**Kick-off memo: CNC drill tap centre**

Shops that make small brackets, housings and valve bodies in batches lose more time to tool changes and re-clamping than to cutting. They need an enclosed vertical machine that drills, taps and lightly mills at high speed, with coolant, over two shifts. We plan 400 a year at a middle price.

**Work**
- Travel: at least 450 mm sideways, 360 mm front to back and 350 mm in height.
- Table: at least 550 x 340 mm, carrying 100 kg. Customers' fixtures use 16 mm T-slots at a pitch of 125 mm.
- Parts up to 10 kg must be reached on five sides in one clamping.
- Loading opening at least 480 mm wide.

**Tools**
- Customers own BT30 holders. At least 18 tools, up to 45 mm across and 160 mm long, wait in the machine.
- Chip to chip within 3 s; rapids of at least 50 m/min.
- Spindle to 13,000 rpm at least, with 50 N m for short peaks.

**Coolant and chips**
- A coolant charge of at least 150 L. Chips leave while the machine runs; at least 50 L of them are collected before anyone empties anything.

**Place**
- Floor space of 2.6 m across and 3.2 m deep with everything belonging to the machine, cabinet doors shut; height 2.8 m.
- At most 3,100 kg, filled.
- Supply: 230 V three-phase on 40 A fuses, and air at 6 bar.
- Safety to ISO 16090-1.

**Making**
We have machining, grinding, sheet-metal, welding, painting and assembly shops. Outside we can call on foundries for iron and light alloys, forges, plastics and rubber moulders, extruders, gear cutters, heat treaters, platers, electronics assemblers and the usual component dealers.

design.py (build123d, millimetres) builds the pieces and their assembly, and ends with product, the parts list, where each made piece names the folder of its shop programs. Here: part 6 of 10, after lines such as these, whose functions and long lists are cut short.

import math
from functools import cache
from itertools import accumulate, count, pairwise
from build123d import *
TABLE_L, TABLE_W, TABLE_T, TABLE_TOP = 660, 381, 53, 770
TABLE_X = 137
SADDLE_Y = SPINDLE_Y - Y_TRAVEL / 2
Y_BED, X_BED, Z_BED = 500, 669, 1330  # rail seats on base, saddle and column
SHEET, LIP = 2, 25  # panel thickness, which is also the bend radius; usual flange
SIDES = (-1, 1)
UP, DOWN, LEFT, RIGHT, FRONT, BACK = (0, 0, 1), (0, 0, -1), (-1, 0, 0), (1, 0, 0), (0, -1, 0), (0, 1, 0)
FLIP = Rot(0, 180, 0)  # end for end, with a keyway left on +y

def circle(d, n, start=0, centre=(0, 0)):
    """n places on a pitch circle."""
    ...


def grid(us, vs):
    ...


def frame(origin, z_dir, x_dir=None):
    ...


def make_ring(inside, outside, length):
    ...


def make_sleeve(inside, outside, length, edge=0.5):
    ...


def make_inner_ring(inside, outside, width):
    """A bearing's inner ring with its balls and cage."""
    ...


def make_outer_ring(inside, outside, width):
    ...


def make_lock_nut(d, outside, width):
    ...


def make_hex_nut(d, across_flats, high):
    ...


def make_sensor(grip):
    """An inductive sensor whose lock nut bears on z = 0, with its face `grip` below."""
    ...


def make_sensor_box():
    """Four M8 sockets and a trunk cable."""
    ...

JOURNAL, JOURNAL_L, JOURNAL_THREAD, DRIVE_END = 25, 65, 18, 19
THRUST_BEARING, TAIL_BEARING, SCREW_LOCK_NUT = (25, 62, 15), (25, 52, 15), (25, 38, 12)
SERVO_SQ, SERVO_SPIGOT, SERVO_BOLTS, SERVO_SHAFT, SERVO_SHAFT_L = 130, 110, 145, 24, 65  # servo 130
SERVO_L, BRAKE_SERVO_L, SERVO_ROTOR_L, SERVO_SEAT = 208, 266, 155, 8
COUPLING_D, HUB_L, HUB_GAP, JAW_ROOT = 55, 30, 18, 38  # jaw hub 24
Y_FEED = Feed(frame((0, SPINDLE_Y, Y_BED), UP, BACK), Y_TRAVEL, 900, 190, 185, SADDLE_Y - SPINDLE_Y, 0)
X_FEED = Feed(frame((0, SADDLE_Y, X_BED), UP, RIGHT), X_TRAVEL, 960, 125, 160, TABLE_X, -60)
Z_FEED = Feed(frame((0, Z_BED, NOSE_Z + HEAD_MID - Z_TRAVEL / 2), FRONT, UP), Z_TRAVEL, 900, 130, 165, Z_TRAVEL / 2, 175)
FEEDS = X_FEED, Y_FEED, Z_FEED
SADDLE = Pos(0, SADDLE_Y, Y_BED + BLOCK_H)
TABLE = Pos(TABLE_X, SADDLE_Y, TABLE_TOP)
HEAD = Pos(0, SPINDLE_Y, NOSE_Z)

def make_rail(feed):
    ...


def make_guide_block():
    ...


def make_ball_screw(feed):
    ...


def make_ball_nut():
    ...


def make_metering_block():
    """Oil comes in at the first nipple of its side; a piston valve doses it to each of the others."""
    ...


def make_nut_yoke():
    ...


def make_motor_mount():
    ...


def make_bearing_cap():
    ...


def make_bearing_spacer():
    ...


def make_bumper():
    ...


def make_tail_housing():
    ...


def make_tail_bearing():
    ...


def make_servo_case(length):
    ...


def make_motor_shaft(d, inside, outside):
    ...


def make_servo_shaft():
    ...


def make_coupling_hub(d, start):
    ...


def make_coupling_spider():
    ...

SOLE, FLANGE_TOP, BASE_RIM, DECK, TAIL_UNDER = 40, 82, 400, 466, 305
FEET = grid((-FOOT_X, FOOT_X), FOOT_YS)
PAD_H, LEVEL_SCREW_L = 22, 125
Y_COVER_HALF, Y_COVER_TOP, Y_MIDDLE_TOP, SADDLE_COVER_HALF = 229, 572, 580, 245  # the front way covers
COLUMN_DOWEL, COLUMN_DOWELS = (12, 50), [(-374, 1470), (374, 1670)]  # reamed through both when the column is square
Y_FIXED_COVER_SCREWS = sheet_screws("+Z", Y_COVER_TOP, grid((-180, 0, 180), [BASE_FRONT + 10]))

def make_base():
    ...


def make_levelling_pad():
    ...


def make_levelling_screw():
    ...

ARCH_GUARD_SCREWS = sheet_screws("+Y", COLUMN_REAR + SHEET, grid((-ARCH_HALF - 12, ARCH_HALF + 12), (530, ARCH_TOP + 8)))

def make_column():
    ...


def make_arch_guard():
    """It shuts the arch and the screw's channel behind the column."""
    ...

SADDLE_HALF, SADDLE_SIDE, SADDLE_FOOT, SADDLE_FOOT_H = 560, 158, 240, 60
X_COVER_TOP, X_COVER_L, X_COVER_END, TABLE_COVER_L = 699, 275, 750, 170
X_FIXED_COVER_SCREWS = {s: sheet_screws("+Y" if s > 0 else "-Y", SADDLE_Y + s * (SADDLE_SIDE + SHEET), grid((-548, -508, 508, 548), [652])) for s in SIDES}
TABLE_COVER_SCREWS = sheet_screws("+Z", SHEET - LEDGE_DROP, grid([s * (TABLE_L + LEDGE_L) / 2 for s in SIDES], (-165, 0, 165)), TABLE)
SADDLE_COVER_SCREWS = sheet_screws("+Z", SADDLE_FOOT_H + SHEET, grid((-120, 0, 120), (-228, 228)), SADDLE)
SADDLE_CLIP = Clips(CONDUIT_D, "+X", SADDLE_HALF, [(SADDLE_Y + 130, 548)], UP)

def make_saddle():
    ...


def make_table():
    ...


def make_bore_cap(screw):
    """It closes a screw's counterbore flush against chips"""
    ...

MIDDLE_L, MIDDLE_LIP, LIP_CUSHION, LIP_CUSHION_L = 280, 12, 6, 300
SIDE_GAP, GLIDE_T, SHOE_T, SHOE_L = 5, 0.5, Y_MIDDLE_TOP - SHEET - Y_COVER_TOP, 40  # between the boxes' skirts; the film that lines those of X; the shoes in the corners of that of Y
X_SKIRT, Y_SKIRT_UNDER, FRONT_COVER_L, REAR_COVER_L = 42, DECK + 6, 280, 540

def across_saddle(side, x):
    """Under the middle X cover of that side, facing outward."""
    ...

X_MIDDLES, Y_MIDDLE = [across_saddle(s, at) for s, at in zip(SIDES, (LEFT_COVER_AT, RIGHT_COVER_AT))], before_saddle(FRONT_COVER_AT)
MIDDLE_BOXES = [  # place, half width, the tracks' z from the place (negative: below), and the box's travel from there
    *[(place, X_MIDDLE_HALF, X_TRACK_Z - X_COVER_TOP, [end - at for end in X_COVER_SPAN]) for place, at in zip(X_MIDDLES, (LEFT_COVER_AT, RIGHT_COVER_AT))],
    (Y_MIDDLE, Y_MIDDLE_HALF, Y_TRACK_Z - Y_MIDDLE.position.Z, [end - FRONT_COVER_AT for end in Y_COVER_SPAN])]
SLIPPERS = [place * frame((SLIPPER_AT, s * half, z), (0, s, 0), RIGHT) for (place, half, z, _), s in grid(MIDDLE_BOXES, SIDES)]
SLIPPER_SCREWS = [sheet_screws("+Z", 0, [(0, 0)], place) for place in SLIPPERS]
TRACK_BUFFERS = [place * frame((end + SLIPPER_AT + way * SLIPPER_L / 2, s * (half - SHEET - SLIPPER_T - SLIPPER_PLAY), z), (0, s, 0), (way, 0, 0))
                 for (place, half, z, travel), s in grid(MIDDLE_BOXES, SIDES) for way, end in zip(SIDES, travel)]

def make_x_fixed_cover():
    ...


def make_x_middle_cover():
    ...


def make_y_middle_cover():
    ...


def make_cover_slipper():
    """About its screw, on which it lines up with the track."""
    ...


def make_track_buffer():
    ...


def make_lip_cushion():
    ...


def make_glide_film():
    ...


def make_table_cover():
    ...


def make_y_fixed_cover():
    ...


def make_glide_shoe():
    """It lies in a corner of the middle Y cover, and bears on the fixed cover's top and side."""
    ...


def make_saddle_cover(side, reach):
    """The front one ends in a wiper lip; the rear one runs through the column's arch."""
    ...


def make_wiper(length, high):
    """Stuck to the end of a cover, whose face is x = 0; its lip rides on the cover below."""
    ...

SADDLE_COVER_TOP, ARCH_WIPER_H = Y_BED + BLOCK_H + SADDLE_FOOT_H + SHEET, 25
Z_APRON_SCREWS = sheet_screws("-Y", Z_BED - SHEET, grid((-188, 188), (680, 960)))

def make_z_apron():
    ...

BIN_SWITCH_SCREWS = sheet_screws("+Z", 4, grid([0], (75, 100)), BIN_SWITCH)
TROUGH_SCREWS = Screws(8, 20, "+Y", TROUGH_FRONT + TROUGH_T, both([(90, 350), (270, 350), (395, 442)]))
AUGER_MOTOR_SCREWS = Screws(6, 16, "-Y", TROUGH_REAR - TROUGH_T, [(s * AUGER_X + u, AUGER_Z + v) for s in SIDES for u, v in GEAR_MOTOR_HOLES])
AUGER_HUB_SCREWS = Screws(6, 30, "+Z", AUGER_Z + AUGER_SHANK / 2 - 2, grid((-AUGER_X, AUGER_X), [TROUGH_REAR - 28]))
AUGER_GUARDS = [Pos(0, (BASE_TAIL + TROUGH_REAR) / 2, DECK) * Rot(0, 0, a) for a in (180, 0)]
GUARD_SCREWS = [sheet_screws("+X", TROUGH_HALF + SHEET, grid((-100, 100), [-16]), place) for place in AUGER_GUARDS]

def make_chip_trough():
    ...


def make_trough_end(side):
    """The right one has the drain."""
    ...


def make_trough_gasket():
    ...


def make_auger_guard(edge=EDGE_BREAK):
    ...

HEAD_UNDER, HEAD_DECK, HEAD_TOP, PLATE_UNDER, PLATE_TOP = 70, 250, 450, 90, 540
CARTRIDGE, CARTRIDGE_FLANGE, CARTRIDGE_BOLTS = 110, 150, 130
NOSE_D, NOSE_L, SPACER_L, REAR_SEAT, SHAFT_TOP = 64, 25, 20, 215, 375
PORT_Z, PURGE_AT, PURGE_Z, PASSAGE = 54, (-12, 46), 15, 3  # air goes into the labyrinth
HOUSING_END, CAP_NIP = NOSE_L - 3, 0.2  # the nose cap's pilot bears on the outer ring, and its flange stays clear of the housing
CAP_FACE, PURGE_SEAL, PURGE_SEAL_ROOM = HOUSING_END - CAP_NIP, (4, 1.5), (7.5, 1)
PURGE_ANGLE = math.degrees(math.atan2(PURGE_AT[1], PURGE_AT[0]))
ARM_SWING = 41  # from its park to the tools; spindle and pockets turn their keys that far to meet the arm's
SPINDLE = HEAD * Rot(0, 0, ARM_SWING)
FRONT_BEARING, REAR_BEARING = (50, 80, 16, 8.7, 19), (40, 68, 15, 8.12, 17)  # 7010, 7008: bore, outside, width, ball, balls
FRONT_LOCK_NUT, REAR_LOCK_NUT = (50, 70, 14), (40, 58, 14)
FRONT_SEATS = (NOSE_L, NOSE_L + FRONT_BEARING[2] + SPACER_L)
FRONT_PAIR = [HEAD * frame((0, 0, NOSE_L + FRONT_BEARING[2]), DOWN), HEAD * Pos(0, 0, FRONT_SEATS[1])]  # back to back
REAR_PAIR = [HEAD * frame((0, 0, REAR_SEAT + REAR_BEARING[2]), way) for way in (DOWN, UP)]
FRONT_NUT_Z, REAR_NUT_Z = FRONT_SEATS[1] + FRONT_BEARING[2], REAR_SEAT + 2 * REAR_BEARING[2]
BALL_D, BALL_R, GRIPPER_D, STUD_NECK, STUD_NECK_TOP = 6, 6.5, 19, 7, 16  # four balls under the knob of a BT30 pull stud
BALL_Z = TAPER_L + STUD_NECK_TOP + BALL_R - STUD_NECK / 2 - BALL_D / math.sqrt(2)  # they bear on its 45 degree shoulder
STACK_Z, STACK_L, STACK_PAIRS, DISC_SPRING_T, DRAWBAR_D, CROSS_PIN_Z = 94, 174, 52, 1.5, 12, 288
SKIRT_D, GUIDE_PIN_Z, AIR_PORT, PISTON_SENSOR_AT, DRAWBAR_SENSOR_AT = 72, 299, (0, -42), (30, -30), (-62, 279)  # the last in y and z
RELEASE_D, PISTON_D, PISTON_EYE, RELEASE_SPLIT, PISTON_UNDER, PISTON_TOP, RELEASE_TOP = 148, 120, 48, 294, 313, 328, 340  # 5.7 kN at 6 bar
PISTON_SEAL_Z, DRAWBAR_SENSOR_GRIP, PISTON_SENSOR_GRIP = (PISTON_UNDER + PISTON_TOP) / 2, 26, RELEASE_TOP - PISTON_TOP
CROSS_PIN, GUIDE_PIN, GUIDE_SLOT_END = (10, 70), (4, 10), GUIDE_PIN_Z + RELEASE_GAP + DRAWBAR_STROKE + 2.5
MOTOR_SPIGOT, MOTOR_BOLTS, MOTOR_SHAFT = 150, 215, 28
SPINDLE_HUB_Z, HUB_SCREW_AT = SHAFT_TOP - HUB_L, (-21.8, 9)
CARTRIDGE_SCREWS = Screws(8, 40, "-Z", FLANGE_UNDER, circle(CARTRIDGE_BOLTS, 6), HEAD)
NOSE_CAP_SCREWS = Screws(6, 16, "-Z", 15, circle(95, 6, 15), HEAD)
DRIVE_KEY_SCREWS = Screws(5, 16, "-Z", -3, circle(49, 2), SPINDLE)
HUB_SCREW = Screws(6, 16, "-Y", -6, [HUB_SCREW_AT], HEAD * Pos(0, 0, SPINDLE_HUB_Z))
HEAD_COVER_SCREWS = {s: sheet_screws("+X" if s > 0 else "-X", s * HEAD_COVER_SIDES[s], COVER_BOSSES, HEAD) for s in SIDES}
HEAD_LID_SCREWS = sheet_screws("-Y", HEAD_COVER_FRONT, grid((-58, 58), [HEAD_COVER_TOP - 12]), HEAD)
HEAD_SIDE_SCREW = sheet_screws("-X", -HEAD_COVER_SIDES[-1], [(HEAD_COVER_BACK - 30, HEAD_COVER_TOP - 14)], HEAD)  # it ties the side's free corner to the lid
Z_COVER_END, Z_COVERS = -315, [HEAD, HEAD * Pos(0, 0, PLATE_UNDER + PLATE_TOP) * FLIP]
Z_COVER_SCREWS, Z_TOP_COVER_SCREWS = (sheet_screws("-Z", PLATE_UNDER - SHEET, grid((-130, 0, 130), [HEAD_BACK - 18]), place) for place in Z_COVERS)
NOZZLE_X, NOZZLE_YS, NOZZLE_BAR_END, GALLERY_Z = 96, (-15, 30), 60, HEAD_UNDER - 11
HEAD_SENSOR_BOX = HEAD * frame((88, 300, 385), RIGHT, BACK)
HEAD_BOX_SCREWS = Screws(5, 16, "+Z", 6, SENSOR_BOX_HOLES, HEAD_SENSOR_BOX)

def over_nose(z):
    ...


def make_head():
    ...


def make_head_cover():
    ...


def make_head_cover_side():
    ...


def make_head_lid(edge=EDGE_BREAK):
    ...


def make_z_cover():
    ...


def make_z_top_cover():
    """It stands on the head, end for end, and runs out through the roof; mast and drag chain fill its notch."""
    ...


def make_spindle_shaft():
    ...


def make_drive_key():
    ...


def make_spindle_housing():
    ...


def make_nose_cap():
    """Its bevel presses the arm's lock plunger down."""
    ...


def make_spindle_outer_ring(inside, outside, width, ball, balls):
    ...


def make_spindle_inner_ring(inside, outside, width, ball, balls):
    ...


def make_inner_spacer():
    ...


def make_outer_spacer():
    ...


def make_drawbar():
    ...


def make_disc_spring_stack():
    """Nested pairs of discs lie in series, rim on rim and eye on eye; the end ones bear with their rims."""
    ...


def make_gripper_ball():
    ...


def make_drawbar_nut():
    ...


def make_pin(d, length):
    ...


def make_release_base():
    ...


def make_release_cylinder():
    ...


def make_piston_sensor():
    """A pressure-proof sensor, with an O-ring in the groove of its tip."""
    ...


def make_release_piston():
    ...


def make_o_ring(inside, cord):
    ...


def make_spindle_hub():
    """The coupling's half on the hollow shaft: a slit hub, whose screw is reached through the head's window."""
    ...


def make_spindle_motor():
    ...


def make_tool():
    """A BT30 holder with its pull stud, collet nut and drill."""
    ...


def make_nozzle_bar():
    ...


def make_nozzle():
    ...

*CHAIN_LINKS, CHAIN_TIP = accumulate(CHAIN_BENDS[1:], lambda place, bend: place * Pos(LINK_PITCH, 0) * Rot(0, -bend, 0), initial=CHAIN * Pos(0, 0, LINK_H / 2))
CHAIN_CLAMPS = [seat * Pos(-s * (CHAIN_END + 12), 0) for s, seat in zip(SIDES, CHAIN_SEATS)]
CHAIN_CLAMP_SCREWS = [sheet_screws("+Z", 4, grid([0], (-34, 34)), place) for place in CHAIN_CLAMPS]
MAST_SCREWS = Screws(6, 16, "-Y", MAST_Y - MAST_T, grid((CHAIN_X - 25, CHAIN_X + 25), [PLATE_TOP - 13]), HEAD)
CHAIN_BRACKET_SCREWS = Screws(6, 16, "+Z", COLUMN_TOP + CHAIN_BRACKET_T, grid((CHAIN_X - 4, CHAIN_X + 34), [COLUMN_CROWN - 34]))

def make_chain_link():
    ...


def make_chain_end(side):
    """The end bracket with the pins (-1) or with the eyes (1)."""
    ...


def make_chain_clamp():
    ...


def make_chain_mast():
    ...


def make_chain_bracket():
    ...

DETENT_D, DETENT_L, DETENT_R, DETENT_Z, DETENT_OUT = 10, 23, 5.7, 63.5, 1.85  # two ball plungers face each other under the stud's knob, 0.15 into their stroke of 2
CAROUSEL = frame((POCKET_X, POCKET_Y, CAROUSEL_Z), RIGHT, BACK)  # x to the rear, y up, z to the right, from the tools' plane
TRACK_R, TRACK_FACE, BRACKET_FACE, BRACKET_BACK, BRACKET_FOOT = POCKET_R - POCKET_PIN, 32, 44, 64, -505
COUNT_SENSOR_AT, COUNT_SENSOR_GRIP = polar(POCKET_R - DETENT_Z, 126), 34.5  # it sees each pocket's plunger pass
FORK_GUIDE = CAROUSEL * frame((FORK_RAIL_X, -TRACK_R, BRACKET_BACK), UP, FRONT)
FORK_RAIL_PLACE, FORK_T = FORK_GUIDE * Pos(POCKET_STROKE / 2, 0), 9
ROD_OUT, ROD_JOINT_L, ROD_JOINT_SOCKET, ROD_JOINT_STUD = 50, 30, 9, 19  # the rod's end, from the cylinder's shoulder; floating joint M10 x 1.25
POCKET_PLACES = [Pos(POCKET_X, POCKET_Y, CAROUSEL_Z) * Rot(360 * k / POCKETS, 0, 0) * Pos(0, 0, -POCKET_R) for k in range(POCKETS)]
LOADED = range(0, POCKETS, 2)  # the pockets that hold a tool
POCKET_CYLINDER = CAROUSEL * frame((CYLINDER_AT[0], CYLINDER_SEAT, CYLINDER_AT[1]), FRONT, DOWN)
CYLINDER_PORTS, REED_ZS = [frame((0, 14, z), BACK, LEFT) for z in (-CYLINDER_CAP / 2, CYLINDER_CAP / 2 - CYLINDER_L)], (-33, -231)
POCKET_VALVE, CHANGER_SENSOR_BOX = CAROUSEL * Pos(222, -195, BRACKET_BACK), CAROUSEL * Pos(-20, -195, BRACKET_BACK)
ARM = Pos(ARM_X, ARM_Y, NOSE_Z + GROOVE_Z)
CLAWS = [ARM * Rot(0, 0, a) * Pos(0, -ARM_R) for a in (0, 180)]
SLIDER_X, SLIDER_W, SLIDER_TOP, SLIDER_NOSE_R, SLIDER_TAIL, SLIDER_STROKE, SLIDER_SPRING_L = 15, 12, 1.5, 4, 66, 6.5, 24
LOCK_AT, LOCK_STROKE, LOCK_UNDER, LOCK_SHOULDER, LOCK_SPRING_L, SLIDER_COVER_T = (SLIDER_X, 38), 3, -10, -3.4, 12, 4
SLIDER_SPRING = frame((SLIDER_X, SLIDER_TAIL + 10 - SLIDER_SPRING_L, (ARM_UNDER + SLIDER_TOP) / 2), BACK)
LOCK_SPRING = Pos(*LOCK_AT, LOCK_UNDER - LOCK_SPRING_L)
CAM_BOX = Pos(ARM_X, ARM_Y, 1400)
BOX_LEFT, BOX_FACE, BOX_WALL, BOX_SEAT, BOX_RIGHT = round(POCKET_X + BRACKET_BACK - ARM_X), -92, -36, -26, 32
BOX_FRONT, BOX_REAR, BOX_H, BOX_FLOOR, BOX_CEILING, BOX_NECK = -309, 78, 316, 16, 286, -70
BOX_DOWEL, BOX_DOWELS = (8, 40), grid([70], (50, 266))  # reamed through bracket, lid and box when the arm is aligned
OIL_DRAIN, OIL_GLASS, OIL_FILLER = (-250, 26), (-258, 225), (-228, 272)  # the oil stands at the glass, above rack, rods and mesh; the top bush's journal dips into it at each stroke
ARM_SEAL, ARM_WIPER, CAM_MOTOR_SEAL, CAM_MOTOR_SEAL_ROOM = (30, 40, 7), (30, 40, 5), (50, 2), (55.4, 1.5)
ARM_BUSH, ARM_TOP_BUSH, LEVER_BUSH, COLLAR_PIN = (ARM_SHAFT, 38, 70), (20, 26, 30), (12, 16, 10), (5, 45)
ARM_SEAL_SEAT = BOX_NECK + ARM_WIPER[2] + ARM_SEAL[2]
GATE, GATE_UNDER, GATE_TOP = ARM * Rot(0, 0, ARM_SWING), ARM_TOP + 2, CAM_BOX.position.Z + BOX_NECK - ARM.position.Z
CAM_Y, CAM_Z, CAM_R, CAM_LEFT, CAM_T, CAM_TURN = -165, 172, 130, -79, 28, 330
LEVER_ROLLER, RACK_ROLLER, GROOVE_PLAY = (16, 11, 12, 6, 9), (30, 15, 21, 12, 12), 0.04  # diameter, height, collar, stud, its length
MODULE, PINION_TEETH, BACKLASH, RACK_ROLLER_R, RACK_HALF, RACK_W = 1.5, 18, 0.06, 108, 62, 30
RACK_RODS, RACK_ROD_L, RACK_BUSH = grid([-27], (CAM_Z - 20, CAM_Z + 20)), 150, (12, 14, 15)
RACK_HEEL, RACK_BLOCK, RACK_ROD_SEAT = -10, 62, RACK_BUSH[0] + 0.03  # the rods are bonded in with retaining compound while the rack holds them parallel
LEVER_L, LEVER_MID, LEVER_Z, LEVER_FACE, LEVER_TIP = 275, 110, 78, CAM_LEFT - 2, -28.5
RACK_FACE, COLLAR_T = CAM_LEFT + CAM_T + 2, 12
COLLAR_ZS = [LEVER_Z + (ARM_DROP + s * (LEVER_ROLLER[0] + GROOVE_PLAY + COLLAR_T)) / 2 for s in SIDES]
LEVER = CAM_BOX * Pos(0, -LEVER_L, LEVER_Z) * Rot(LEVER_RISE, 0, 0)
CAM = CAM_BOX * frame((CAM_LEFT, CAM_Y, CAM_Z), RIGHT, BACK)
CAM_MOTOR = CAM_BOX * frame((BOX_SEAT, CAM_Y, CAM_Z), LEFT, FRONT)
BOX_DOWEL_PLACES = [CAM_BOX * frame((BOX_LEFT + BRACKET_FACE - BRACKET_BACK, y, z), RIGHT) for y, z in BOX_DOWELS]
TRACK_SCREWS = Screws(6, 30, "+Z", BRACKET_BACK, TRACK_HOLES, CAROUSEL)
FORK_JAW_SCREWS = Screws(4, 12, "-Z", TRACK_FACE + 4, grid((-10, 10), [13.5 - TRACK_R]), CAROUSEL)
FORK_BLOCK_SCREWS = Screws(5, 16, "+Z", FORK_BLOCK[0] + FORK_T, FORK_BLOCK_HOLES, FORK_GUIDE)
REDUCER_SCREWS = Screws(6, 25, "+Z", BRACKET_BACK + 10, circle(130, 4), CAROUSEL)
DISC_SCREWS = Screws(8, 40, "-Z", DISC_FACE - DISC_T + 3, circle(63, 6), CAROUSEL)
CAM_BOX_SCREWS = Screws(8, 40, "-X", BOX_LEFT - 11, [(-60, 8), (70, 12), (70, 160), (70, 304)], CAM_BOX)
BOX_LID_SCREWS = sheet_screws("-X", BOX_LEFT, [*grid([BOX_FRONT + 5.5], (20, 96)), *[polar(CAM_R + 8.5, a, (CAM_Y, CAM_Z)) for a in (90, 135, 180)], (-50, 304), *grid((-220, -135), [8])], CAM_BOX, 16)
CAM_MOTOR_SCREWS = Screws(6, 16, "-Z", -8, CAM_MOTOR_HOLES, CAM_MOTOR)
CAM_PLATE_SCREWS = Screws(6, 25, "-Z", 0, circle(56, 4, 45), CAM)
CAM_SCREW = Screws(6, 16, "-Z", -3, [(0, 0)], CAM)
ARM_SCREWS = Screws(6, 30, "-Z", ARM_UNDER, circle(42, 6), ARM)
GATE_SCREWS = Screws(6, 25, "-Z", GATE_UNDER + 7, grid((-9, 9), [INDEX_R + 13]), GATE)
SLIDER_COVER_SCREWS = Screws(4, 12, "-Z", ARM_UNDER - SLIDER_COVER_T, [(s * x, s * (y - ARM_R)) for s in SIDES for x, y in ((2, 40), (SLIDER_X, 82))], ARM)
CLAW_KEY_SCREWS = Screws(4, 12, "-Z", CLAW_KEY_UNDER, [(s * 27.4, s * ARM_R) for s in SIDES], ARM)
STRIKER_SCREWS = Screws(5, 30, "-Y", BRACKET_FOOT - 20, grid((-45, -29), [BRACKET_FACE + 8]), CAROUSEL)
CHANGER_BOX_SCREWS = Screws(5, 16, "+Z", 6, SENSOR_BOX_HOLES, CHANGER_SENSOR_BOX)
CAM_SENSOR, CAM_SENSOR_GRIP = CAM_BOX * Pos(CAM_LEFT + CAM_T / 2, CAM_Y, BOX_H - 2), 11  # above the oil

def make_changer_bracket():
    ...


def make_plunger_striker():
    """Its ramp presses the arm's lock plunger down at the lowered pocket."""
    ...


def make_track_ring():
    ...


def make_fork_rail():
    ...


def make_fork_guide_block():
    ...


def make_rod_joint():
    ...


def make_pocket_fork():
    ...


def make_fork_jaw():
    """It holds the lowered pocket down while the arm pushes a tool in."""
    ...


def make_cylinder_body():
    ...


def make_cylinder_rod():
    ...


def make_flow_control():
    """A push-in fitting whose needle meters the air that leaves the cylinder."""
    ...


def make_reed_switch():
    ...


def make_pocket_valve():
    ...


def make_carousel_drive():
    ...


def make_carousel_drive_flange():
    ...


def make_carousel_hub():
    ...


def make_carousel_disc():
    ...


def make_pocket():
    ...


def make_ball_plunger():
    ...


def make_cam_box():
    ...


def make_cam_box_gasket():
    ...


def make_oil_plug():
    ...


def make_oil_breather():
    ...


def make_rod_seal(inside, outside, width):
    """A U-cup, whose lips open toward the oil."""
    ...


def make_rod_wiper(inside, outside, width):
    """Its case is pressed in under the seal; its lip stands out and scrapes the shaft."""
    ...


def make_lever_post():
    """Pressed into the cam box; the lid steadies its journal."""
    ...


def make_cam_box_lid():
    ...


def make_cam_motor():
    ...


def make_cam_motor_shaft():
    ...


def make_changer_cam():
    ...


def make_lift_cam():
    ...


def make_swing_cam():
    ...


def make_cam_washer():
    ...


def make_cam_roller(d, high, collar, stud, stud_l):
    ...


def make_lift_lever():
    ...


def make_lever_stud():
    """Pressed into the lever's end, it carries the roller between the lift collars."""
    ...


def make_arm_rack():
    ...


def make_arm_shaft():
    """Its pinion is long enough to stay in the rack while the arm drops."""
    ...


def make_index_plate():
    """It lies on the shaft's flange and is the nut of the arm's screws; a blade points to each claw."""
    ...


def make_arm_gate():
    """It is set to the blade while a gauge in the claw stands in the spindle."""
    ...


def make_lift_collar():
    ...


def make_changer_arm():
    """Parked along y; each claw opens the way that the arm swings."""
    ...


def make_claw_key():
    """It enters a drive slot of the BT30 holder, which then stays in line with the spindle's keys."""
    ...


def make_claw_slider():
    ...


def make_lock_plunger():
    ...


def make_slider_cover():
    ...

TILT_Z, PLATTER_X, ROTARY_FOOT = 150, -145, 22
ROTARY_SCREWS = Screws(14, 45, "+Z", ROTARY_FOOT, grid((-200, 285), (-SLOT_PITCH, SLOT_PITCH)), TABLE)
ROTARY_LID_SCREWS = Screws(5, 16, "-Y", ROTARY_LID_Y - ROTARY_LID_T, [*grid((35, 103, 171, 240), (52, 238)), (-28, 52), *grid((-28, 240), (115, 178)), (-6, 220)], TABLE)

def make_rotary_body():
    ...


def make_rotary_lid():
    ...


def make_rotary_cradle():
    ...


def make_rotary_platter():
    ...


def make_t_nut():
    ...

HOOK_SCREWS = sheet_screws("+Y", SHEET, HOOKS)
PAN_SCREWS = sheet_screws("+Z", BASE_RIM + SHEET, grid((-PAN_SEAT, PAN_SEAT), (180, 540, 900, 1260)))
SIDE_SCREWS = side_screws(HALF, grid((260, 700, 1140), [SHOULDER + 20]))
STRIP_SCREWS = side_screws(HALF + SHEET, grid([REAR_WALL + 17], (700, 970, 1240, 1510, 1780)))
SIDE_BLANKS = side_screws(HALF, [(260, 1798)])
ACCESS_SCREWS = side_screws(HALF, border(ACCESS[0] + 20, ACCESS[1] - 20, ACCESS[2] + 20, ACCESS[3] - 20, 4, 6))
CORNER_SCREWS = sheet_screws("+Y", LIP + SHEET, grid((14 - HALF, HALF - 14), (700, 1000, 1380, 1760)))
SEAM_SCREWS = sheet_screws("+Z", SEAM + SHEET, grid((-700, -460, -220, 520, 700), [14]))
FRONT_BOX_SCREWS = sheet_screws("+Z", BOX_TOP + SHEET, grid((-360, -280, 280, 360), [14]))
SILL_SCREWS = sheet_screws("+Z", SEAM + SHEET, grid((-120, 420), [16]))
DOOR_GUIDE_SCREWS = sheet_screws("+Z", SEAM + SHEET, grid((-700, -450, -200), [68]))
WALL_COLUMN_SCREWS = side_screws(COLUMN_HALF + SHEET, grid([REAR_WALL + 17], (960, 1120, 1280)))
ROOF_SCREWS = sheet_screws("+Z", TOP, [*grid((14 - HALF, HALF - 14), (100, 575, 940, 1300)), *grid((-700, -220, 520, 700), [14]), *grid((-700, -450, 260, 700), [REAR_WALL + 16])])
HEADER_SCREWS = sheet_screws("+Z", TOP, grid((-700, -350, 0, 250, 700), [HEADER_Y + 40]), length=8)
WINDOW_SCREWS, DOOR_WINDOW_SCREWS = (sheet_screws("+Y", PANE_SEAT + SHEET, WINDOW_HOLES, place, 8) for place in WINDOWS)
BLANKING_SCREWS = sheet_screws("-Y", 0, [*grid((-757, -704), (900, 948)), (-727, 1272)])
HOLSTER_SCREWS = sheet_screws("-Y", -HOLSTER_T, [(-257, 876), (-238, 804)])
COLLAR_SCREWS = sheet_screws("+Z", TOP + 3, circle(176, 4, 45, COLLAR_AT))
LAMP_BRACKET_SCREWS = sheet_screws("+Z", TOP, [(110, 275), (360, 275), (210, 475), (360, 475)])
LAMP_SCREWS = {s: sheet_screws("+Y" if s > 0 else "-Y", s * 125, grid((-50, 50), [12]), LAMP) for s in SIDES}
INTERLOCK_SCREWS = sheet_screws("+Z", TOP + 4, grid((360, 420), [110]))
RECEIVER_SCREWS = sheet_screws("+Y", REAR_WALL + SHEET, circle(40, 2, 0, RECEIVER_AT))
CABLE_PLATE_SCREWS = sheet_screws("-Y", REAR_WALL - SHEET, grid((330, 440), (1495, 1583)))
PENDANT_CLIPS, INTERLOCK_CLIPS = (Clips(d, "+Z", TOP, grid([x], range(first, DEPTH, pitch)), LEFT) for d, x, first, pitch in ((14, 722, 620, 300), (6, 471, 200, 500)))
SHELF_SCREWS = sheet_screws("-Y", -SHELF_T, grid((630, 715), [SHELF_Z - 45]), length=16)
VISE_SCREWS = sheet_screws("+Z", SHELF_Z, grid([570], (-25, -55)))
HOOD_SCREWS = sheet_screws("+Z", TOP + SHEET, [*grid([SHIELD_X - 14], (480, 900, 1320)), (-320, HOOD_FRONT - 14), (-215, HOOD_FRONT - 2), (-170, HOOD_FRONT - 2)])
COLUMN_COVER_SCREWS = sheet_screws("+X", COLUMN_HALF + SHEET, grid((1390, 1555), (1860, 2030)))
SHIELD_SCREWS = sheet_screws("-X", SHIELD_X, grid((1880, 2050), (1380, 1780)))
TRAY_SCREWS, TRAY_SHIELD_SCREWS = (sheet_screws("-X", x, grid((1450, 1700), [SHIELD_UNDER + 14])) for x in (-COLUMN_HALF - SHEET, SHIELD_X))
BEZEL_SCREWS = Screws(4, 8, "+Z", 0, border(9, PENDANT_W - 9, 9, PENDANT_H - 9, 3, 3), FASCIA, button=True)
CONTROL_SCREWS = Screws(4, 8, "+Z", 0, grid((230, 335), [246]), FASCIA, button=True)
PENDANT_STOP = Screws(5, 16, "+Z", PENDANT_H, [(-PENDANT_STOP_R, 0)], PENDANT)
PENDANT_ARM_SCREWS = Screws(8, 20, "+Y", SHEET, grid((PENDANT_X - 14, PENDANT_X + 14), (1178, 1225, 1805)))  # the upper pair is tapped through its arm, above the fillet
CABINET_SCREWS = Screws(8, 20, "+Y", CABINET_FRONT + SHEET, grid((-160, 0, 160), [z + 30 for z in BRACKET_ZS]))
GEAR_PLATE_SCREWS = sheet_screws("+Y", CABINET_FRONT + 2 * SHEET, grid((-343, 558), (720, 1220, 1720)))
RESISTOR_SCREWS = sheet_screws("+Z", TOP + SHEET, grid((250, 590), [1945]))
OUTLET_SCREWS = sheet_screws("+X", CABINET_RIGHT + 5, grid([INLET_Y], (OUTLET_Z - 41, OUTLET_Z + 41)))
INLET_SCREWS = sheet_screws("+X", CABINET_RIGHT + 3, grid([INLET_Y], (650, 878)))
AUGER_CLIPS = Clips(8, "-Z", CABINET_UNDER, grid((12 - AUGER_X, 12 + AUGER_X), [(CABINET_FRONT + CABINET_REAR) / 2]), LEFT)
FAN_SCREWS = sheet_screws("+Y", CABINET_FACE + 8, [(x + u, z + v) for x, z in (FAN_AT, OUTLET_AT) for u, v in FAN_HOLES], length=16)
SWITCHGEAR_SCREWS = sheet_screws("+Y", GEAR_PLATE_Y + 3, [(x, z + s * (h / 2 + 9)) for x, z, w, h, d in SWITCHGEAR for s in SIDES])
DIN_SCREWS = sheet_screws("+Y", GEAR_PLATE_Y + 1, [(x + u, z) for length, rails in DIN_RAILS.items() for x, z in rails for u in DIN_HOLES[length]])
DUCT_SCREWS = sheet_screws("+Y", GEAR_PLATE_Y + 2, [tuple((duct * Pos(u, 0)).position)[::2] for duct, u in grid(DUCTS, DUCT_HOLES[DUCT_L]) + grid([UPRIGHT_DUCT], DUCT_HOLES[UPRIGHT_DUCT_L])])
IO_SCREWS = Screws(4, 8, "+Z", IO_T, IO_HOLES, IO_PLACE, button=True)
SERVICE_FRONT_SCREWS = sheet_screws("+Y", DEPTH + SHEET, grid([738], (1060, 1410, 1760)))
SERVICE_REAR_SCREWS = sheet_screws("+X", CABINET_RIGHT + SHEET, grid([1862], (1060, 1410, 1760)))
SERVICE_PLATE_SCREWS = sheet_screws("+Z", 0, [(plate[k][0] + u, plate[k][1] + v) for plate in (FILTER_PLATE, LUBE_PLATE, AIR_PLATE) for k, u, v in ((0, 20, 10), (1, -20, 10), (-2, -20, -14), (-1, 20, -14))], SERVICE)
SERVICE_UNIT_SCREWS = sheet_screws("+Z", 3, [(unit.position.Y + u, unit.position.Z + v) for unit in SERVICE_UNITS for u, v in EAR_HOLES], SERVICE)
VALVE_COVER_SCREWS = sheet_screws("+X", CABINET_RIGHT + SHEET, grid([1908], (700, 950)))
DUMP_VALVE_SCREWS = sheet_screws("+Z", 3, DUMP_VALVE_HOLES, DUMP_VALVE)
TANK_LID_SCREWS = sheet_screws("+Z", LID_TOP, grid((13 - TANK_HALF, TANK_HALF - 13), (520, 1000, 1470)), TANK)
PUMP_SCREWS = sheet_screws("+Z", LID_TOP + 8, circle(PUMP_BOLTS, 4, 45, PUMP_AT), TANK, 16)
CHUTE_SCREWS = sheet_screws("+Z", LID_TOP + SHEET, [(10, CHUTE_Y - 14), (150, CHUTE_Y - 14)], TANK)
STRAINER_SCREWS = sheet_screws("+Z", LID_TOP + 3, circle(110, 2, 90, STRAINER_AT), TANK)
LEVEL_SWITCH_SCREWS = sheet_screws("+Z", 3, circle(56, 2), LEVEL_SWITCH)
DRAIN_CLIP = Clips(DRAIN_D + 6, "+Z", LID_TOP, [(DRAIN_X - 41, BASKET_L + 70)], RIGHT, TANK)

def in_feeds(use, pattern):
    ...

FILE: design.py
COMMON_SCREWS = {  # sizes that serve in several places
    "Cap screw M4x12": {"Slider cover screw": SLIDER_COVER_SCREWS, "Claw key screw": CLAW_KEY_SCREWS, "Pocket fork screw": FORK_JAW_SCREWS},
    "Cap screw M5x16": {"Drive key screw": DRIVE_KEY_SCREWS, "Rotary lid screw": ROTARY_LID_SCREWS, "Head sensor box screw": HEAD_BOX_SCREWS, "Changer sensor box screw": CHANGER_BOX_SCREWS,
                        "Fork block screw": FORK_BLOCK_SCREWS, "Pendant stop screw": PENDANT_STOP},
    "Cap screw M6x16": {"Nose cap screw": NOSE_CAP_SCREWS, "Spindle hub screw": HUB_SCREW, "Cam motor screw": CAM_MOTOR_SCREWS, "Chain mast screw": MAST_SCREWS, "Chain bracket screw": CHAIN_BRACKET_SCREWS,
                        "Cam screw": CAM_SCREW, "Auger motor screw": AUGER_MOTOR_SCREWS},
    "Cap screw M6x25": {"Carousel drive screw": REDUCER_SCREWS, "Cam plate screw": CAM_PLATE_SCREWS, "Gate screw": GATE_SCREWS, **in_feeds("rail screw", "rail_screws"), **in_feeds("bearing cap screw", "cap_screws")},
    "Cap screw M6x30": {"Track screw": TRACK_SCREWS, "Arm screw": ARM_SCREWS, "Auger hub screw": AUGER_HUB_SCREWS},
    "Cap screw M5x30": {"Striker screw": STRIKER_SCREWS, **in_feeds("metering screw", "meter_screws")},
    "Cap screw M8x20": {"Trough screw": TROUGH_SCREWS, "Pendant arm screw": PENDANT_ARM_SCREWS, "Cabinet screw": CABINET_SCREWS},
    "Cap screw M8x25": {**in_feeds("nut screw", "nut_screws"), **in_feeds("servo screw", "motor_screws")},
    "Cap screw M8x40": {"Cartridge screw": CARTRIDGE_SCREWS, "Cam box screw": CAM_BOX_SCREWS, "Disc screw": DISC_SCREWS, **in_feeds("block screw", "block_screws")},
    "Cap screw M10x40": {**in_feeds("yoke screw", "yoke_screws"), **in_feeds("mount screw", "mount_screws")},
    "Tail screw": in_feeds("tail screw", "tail_screws"),
    "Button screw M4x8": {"Bezel screw": BEZEL_SCREWS, "Control panel screw": CONTROL_SCREWS, "Board screw": IO_SCREWS},
    "Button screw M5x8": {"Window screw": WINDOW_SCREWS, "Door window screw": DOOR_WINDOW_SCREWS, "Header screw": HEADER_SCREWS},
    "Button screw M5x16": {"Fan screw": FAN_SCREWS, "Pump screw": PUMP_SCREWS, "Shelf screw": SHELF_SCREWS, "Cam box lid screw": BOX_LID_SCREWS},
}
PANEL_SCREWS = {
    "X cover front screw": X_FIXED_COVER_SCREWS[-1], "X cover rear screw": X_FIXED_COVER_SCREWS[1], "Table cover screw": TABLE_COVER_SCREWS, "Y cover screw": Y_FIXED_COVER_SCREWS,
    "Saddle cover screw": SADDLE_COVER_SCREWS, "Z apron screw": Z_APRON_SCREWS, "Z cover screw": Z_COVER_SCREWS, "Z top cover screw": Z_TOP_COVER_SCREWS, "Head cover left screw": HEAD_COVER_SCREWS[-1],
    "Head cover right screw": HEAD_COVER_SCREWS[1], "Head lid screw": HEAD_LID_SCREWS, "Head side screw": HEAD_SIDE_SCREW, "Pan screw": PAN_SCREWS, "Left wall screw": WALL_COLUMN_SCREWS[-1], "Right wall screw": WALL_COLUMN_SCREWS[1],
    "Left side screw": SIDE_SCREWS[-1], "Right side screw": SIDE_SCREWS[1], "Left access screw": ACCESS_SCREWS[-1], "Right access screw": ACCESS_SCREWS[1], "Front box screw": FRONT_BOX_SCREWS,
    "Left strip screw": STRIP_SCREWS[-1], "Right strip screw": STRIP_SCREWS[1], "Corner screw": CORNER_SCREWS, "Seam screw": SEAM_SCREWS, "Blanking screw": BLANKING_SCREWS, "Left blanking screw": SIDE_BLANKS[-1], "Right blanking screw": SIDE_BLANKS[1],
    "Sill screw": SILL_SCREWS, "Door guide screw": DOOR_GUIDE_SCREWS, "Roof screw": ROOF_SCREWS, "Collar screw": COLLAR_SCREWS, "Interlock screw": INTERLOCK_SCREWS,
    "Lamp bracket screw": LAMP_BRACKET_SCREWS, "Lamp front screw": LAMP_SCREWS[-1], "Lamp rear screw": LAMP_SCREWS[1], "Receiver screw": RECEIVER_SCREWS, "Cable plate screw": CABLE_PLATE_SCREWS,
    "Holster screw": HOLSTER_SCREWS, "Vise screw": VISE_SCREWS, "Column cover screw": COLUMN_COVER_SCREWS, "Hood screw": HOOD_SCREWS, "Shield screw": SHIELD_SCREWS,
    "Top-hat rail screw": DIN_SCREWS, "Duct screw": DUCT_SCREWS, "Hook screw": HOOK_SCREWS,
    "Gear plate screw": GEAR_PLATE_SCREWS, "Switchgear screw": SWITCHGEAR_SCREWS, "Resistor screw": RESISTOR_SCREWS, "Inlet screw": INLET_SCREWS, "Outlet screw": OUTLET_SCREWS,
    "Service front screw": SERVICE_FRONT_SCREWS,
    "Service rear screw": SERVICE_REAR_SCREWS, "Service plate screw": SERVICE_PLATE_SCREWS, "Service unit screw": SERVICE_UNIT_SCREWS, "Valve cover screw": VALVE_COVER_SCREWS,
    "Tank lid screw": TANK_LID_SCREWS, "Chute screw": CHUTE_SCREWS, "Strainer screw": STRAINER_SCREWS, "Level switch screw": LEVEL_SWITCH_SCREWS, "Drain clip screw": DRAIN_CLIP.screws, "Dump valve screw": DUMP_VALVE_SCREWS,
    "Mast clamp screw": CHAIN_CLAMP_SCREWS[0], "Bracket clamp screw": CHAIN_CLAMP_SCREWS[1], "Saddle clip screw": SADDLE_CLIP.screws, "Pendant clip screw": PENDANT_CLIPS.screws,
    "Interlock clip screw": INTERLOCK_CLIPS.screws, "Auger clip screw": AUGER_CLIPS.screws, "Tray screw": TRAY_SCREWS, "Tray shield screw": TRAY_SHIELD_SCREWS,
    "Left guard screw": GUARD_SCREWS[0], "Right guard screw": GUARD_SCREWS[1], "Arch guard screw": ARCH_GUARD_SCREWS, "Bin switch screw": BIN_SWITCH_SCREWS,
    **{f"Slipper {k} screw": pattern for k, pattern in enumerate(SLIPPER_SCREWS, 1)},
}

if __name__ == "__main__":
    assembly = Compound(children=[
        make_base(),  # Base
        *[Pos(x, y) * make_levelling_pad() for x, y in FEET],  # Levelling pad
        *[Pos(x, y, PAD_H - 4) * make_levelling_screw() for x, y in FEET],  # Levelling screw
        *[Pos(x, y, FLANGE_TOP) * make_hex_nut(24, 36, 12) for x, y in FEET],  # Levelling nut
        make_column(),  # Column
        *[Pos(x, y, DECK - 20) * make_pin(*COLUMN_DOWEL) for x, y in COLUMN_DOWELS],  # Column dowel
        SADDLE * make_saddle(),  # Saddle
        TABLE * make_table(),  # Table
        *[Pos(place.position.X, place.position.Y, TABLE_TOP) * make_bore_cap(8) for place in X_FEED.block_screws.places],  # Block screw cap
        *[Pos(place.position.X, place.position.Y, TABLE_TOP) * make_bore_cap(10) for place in X_FEED.yoke_screws.places],  # Yoke screw cap

        *[place * make_rail(X_FEED) for place in X_FEED.rails],  # X rail
        *[place * make_guide_block() for place in X_FEED.blocks],  # X guide block
        X_FEED.screw * make_ball_screw(X_FEED),  # X ball screw
        X_FEED.nut * make_ball_nut(),  # X ball nut
        *[feed.motor * make_servo_case(SERVO_L) for feed in (X_FEED, Y_FEED)],  # X and Y motor case
        *[feed.motor * make_servo_shaft() for feed in (X_FEED, Y_FEED)],  # X and Y motor shaft
        *[place * make_rail(Y_FEED) for place in (*Y_FEED.rails, *Z_FEED.rails)],  # Y and Z rail
        *[place * make_guide_block() for place in (*Y_FEED.blocks, *Z_FEED.blocks)],  # Y and Z guide block
        Y_FEED.screw * make_ball_screw(Y_FEED),  # Y ball screw
        Y_FEED.nut * make_ball_nut(),  # Y ball nut
        Z_FEED.screw * make_ball_screw(Z_FEED),  # Z ball screw
        Z_FEED.nut * make_ball_nut(),  # Z ball nut
        Z_FEED.motor * make_servo_case(BRAKE_SERVO_L),  # Z motor case
        Z_FEED.motor * make_servo_shaft(),  # Z motor shaft
        *[feed.slide * make_metering_block() for feed in FEEDS],  # Metering block
        *[feed.nut * make_nut_yoke() for feed in FEEDS],  # Nut yoke
        *[feed.screw * make_motor_mount() for feed in FEEDS],  # Motor mount
        *[place * make_outer_ring(*THRUST_BEARING) for feed in FEEDS for place in feed.thrust_pair],  # Thrust bearing outer ring
        *[place * make_inner_ring(*THRUST_BEARING) for feed in FEEDS for place in feed.thrust_pair],  # Thrust bearing inner ring
        *[feed.screw * make_bearing_cap() for feed in FEEDS],  # Bearing cap
        *[feed.spacer * make_bearing_spacer() for feed in FEEDS],  # Bearing spacer
        *[feed.spacer * FLIP * make_lock_nut(*SCREW_LOCK_NUT) for feed in FEEDS],  # Screw lock nut
        *[place * make_bumper() for feed in FEEDS for place in feed.bumpers],  # Bumper
        *[feed.tail * make_tail_housing() for feed in FEEDS],  # Tail housing
        *[feed.tail * make_tail_bearing() for feed in FEEDS],  # Tail bearing
        *[feed.coupling * make_coupling_hub(DRIVE_END, 0) for feed in FEEDS],  # Screw hub
        *[feed.coupling * make_coupling_spider() for feed in FEEDS],  # Coupling spider
        *[feed.motor * Pos(0, 0, SERVO_SHAFT_L - HUB_L) * make_coupling_hub(SERVO_SHAFT, 45) for feed in FEEDS],  # Servo hub

        *[across_saddle(s, X_COVER_END) * make_x_fixed_cover() for s in SIDES],  # X fixed cover
        *[place * make_x_middle_cover() for place in X_MIDDLES],  # X middle cover
        *[place * make_glide_film() for place in X_MIDDLES],  # Glide film
        *[TABLE * Rot(0, 0, a) * make_table_cover() for a in (180, 0)],  # Table cover
        *[Pos(TABLE_X, 0, SHEET) * across_saddle(s, TABLE_L / 2 + TABLE_COVER_L) * make_wiper(2 * SADDLE_SIDE, 18) for s in SIDES],  # Table wiper
        Pos(0, SADDLE_Y - SADDLE_FOOT - FRONT_COVER_L, Y_MIDDLE_TOP) * Rot(0, 0, -90) * make_wiper(2 * Y_COVER_HALF, 10),  # Saddle wiper
        make_y_fixed_cover(),  # Y fixed cover
        Y_MIDDLE * make_y_middle_cover(),  # Y middle cover
        *[Y_MIDDLE * Pos(MIDDLE_L - SHOE_L / 2 - 5, 0) * Rot(0, 0, a) * make_glide_shoe() for a in (180, 0)],  # Glide shoe
        *[place * make_lip_cushion() for place, *_ in MIDDLE_BOXES],  # Lip cushion
        *[place * make_cover_slipper() for place in SLIPPERS],  # Cover slipper
        *[place * make_track_buffer() for place in TRACK_BUFFERS],  # Track buffer
        SADDLE * make_saddle_cover(-1, FRONT_COVER_L),  # Saddle front cover
        SADDLE * make_saddle_cover(1, REAR_COVER_L),  # Saddle rear cover
        Pos(0, Z_BED, SADDLE_COVER_TOP) * Rot(0, 0, -90) * make_wiper(2 * SADDLE_COVER_HALF - 16, ARCH_WIPER_H),  # Arch wiper
        make_arch_guard(),  # Arch guard
        make_z_apron(),  # Z apron
        Z_COVERS[0] * make_z_cover(),  # Z cover
        Z_COVERS[1] * make_z_top_cover(),  # Z top cover

        HEAD * make_head(),  # Head
        HEAD * make_head_cover(),  # Head cover
        HEAD * make_head_cover_side(),  # Head cover side

        HEAD * make_head_lid(),  # Head lid
        HEAD * make_spindle_housing(),  # Spindle housing
        *[HEAD * Pos(at) * make_o_ring(*PURGE_SEAL) for at in ((*PURGE_AT, (CAP_FACE - PURGE_SEAL_ROOM[1] + HOUSING_END) / 2), (*PISTON_SENSOR_AT, PISTON_TOP + 2.5))],  # Air seal
        HEAD * make_nose_cap(),  # Nose cap
        HEAD * Rot(0, 0, PURGE_ANGLE) * frame((CARTRIDGE / 2 - 5, 0, PURGE_Z), RIGHT) * make_pin(PASSAGE + 0.04, 4),  # Nose cap plug
        SPINDLE * make_spindle_shaft(),  # Spindle shaft
        *[SPINDLE * Rot(0, 0, a) * make_drive_key() for a in (0, 180)],  # Drive key
        *[place * make_spindle_outer_ring(*FRONT_BEARING) for place in FRONT_PAIR],  # Front bearing outer ring
        *[place * make_spindle_inner_ring(*FRONT_BEARING) for place in FRONT_PAIR],  # Front bearing inner ring
        over_nose(FRONT_SEATS[1] - SPACER_L) * make_outer_spacer(),  # Outer spacer
        over_nose(FRONT_SEATS[1] - SPACER_L) * make_inner_spacer(),  # Inner spacer
        over_nose(FRONT_NUT_Z) * make_lock_nut(*FRONT_LOCK_NUT),  # Front lock nut
        *[place * make_spindle_outer_ring(*REAR_BEARING) for place in REAR_PAIR],  # Rear bearing outer ring
        *[place * make_spindle_inner_ring(*REAR_BEARING) for place in REAR_PAIR],  # Rear bearing inner ring
        over_nose(REAR_NUT_Z) * make_lock_nut(*REAR_LOCK_NUT),  # Rear lock nut
        HEAD * make_drawbar(),  # Drawbar
        *[HEAD * Pos(x, y, BALL_Z) * make_gripper_ball() for x, y in circle(2 * BALL_R, 4)],  # Gripper ball
        over_nose(STACK_Z) * make_disc_spring_stack(),  # Disc spring stack
        HEAD * make_drawbar_nut(),  # Drawbar nut
        HEAD * frame((0, -CROSS_PIN[1] / 2, CROSS_PIN_Z), BACK) * make_pin(*CROSS_PIN),  # Cross pin
        HEAD * make_release_base(),  # Release base
        HEAD * frame((0, 3 - SKIRT_D / 2, GUIDE_PIN_Z), FRONT) * make_pin(*GUIDE_PIN),  # Piston guide pin
        HEAD * frame((0, *DRAWBAR_SENSOR_AT), FRONT) * make_sensor(DRAWBAR_SENSOR_GRIP),  # Drawbar sensor
        over_nose(RELEASE_SPLIT) * make_ring(92, 100, PISTON_UNDER - RELEASE_SPLIT),  # Release spring
        HEAD * make_release_piston(),  # Release piston
        over_nose(PISTON_SEAL_Z) * make_o_ring(PISTON_D - 5.5, 3),  # Piston outer seal
        over_nose(PISTON_SEAL_Z) * make_o_ring(PISTON_EYE - 0.5, 3),  # Piston inner seal
        HEAD * make_release_cylinder(),  # Release cylinder
        HEAD * Pos(*PISTON_SENSOR_AT, RELEASE_TOP) * make_piston_sensor(),  # Piston sensor
        *[place * make_sensor_box() for place in (HEAD_SENSOR_BOX, CHANGER_SENSOR_BOX)],  # Sensor box
        over_nose(SPINDLE_HUB_Z) * make_spindle_hub(),  # Spindle hub
        over_nose(SPINDLE_HUB_Z) * make_coupling_spider(),  # Spindle coupling spider
        over_nose(SHAFT_TOP + HUB_GAP + HUB_L) * FLIP * make_coupling_hub(MOTOR_SHAFT, 45),  # Spindle motor hub
        over_nose(HEAD_TOP) * make_spindle_motor(),  # Spindle motor case
        over_nose(HEAD_TOP) * FLIP * make_motor_shaft(MOTOR_SHAFT, 300, HEAD_TOP - SHAFT_TOP - HUB_GAP),  # Spindle motor shaft
        HEAD * make_nozzle_bar(),  # Nozzle bar
        *[HEAD * Pos(NOZZLE_X, y, HEAD_UNDER - 24) * make_nozzle() for y in NOZZLE_YS],  # Coolant nozzle
        HEAD * make_chain_mast(),  # Chain mast
        make_chain_bracket(),  # Chain bracket
        CHAIN_LINKS[0] * make_chain_end(-1),  # Chain fixed end
        *[place * make_chain_link() for place in CHAIN_LINKS],  # Chain link
        CHAIN_TIP * make_chain_end(1),  # Chain moving end
        *[place * make_chain_clamp() for place in CHAIN_CLAMPS],  # Chain clamp
        *SADDLE_CLIP.copies(),  # Saddle cable clip
        *PENDANT_CLIPS.copies(),  # Pendant cable clip
        *INTERLOCK_CLIPS.copies(),  # Interlock cable clip
        *AUGER_CLIPS.copies(),  # Auger cable clip

        CAROUSEL * make_changer_bracket(),  # Changer bracket
        CAROUSEL * make_track_ring(),  # Track ring
        CAROUSEL * make_plunger_striker(),  # Plunger striker
        CAROUSEL * Pos(*COUNT_SENSOR_AT, BRACKET_BACK) * make_sensor(COUNT_SENSOR_GRIP),  # Carousel sensor
        CAROUSEL * make_carousel_drive(),  # Carousel drive case
        CAROUSEL * make_carousel_drive_flange(),  # Carousel drive flange
        CAROUSEL * make_carousel_hub(),  # Carousel hub
        CAROUSEL * make_carousel_disc(),  # Carousel disc
        *[place * make_pocket() for place in POCKET_PLACES],  # Pocket
        *[place * frame((s * DETENT_R, 0, DETENT_Z), (s, 0, 0)) * make_ball_plunger() for s, place in grid(SIDES, POCKET_PLACES)],  # Pocket plunger
        *[place * make_tool() for place in (SPINDLE, *[POCKET_PLACES[k] * Rot(0, 0, ARM_SWING) for k in LOADED])],  # Tool holder
        FORK_RAIL_PLACE * make_fork_rail(),  # Fork rail
        FORK_GUIDE * make_fork_guide_block(),  # Fork guide block
        POCKET_CYLINDER * Pos(0, 0, ROD_OUT - ROD_JOINT_SOCKET) * make_rod_joint(),  # Rod joint
        CAROUSEL * make_pocket_fork(),  # Pocket fork
        CAROUSEL * make_fork_jaw(),  # Pocket fork jaw
        POCKET_CYLINDER * make_cylinder_body(),  # Pocket cylinder
        POCKET_CYLINDER * make_cylinder_rod(),  # Pocket cylinder rod
        *[POCKET_CYLINDER * port * make_flow_control() for port in CYLINDER_PORTS],  # Cylinder fitting
        *[POCKET_CYLINDER * Pos(0, 0, z) * make_reed_switch() for z in REED_ZS],  # Cylinder switch
        POCKET_VALVE * make_pocket_valve(),  # Pocket valve
        CAM_BOX * make_cam_box(),  # Cam box
        CAM_BOX * Pos(0, 0, ARM_SEAL_SEAT) * make_sleeve(*ARM_BUSH),  # Arm bush
        CAM_BOX * Pos(0, 0, ARM_SEAL_SEAT - ARM_SEAL[2]) * make_rod_seal(*ARM_SEAL),  # Arm seal
        CAM_BOX * Pos(0, 0, BOX_NECK) * make_rod_wiper(*ARM_WIPER),  # Arm wiper
        CAM_BOX * frame((BOX_SEAT, *OIL_DRAIN), RIGHT) * make_oil_plug(),  # Oil plug
        CAM_BOX * frame((BOX_SEAT, *OIL_FILLER), RIGHT) * make_oil_breather(),  # Oil breather
        CAM_BOX * frame((BOX_SEAT, *OIL_GLASS), RIGHT) * make_oil_plug(),  # Oil sight glass
        CAM_SENSOR * make_sensor(CAM_SENSOR_GRIP),  # Cam sensor
        CAM_BOX * make_cam_box_gasket(),  # Cam box gasket
        CAM_BOX * make_cam_box_lid(),  # Cam box lid
        *[place * make_pin(*BOX_DOWEL) for place in BOX_DOWEL_PLACES],  # Cam box dowel
        CAM_MOTOR * Pos(0, 0, CAM_MOTOR_SEAL_ROOM[1] / 2) * make_o_ring(*CAM_MOTOR_SEAL),  # Cam motor seal
        CAM_MOTOR * make_cam_motor(),  # Cam motor case
        CAM_MOTOR * make_cam_motor_shaft(),  # Cam motor shaft
        CAM * make_changer_cam(),  # Changer cam
        CAM * make_lift_cam(),  # Lift cam
        CAM * make_swing_cam(),  # Swing cam
        CAM * FLIP * make_cam_washer(),  # Cam washer
        CAM_BOX * frame((BOX_WALL, -LEVER_L, LEVER_Z), LEFT) * make_lever_post(),  # Lever post
        LEVER * frame((LEVER_FACE, 0, 0), LEFT) * make_sleeve(*LEVER_BUSH),  # Lever bush
        LEVER * make_lift_lever(),  # Lift lever
        LEVER * frame((LEVER_FACE, LEVER_L, 0), RIGHT) * make_lever_stud(),  # Lever stud
        *[LEVER * frame((x, y, 0), RIGHT) * make_cam_roller(*LEVER_ROLLER) for x, y in ((LEVER_FACE, LEVER_MID), (LEVER_TIP, LEVER_L))],  # Cam roller
        CAM_BOX * frame((RACK_FACE, CAM_Y + RACK_ROLLER_R, CAM_Z), LEFT) * make_cam_roller(*RACK_ROLLER),  # Rack roller
        *[CAM_BOX * frame((x, BOX_REAR, z), FRONT) * make_pin(RACK_BUSH[0], RACK_ROD_L) for x, z in RACK_RODS],  # Rack rod
        CAM_BOX * make_arm_rack(),  # Arm rack
        *[CAM_BOX * frame((x, y, z), BACK) * make_ring(RACK_BUSH[0] + 0.04, *RACK_BUSH[1:]) for y, (x, z) in grid((RACK_HEEL, RACK_HALF - RACK_BUSH[2]), RACK_RODS)],  # Rack bush
        CAM_BOX * Pos(0, 0, BOX_CEILING) * make_sleeve(*ARM_TOP_BUSH),  # Arm top bush
        *[CAM_BOX * Pos(0, 0, z) * make_lift_collar() for z in COLLAR_ZS],  # Lift collar
        *[CAM_BOX * frame((-COLLAR_PIN[1] / 2, 0, z), RIGHT) * make_sleeve(3.2, *COLLAR_PIN, 0.3) for z in COLLAR_ZS],  # Lift collar pin
        CAM_BOX * make_arm_shaft(),  # Arm shaft
        ARM * make_index_plate(),  # Index plate
        GATE * make_arm_gate(),  # Arm gate
        ARM * make_changer_arm(),  # Changer arm
        *[claw * make_claw_key() for claw in CLAWS],  # Claw key
        *[claw * make_claw_slider() for claw in CLAWS],  # Claw slider
        *[claw * SLIDER_SPRING * make_ring(3.6, 5, SLIDER_SPRING_L) for claw in CLAWS],  # Slider spring
        *[claw * Pos(*LOCK_AT) * make_lock_plunger() for claw in CLAWS],  # Lock plunger
        *[claw * LOCK_SPRING * make_ring(4.8, 6, LOCK_SPRING_L) for claw in CLAWS],  # Lock spring
        *[claw * make_slider_cover() for claw in CLAWS],  # Slider cover

        TABLE * make_rotary_body(),  # Rotary body
        TABLE * make_rotary_lid(),  # Rotary lid
        TABLE * make_rotary_cradle(),  # Rotary cradle
        TABLE * Pos(PLATTER_X, 0, TILT_Z) * make_rotary_platter(),  # Rotary platter
        *[place * Pos(0, 0, -ROTARY_FOOT) * make_t_nut() for place in ROTARY_SCREWS.places],  # T-nut
        make_chip_trough(),  # Chip trough
        make_trough_end(-1),  # Trough end
        make_trough_end(1),  # Trough drain end
        make_trough_gasket(),  # Trough gasket
        *[place * make_auger_guard() for place in AUGER_GUARDS],  # Auger guard
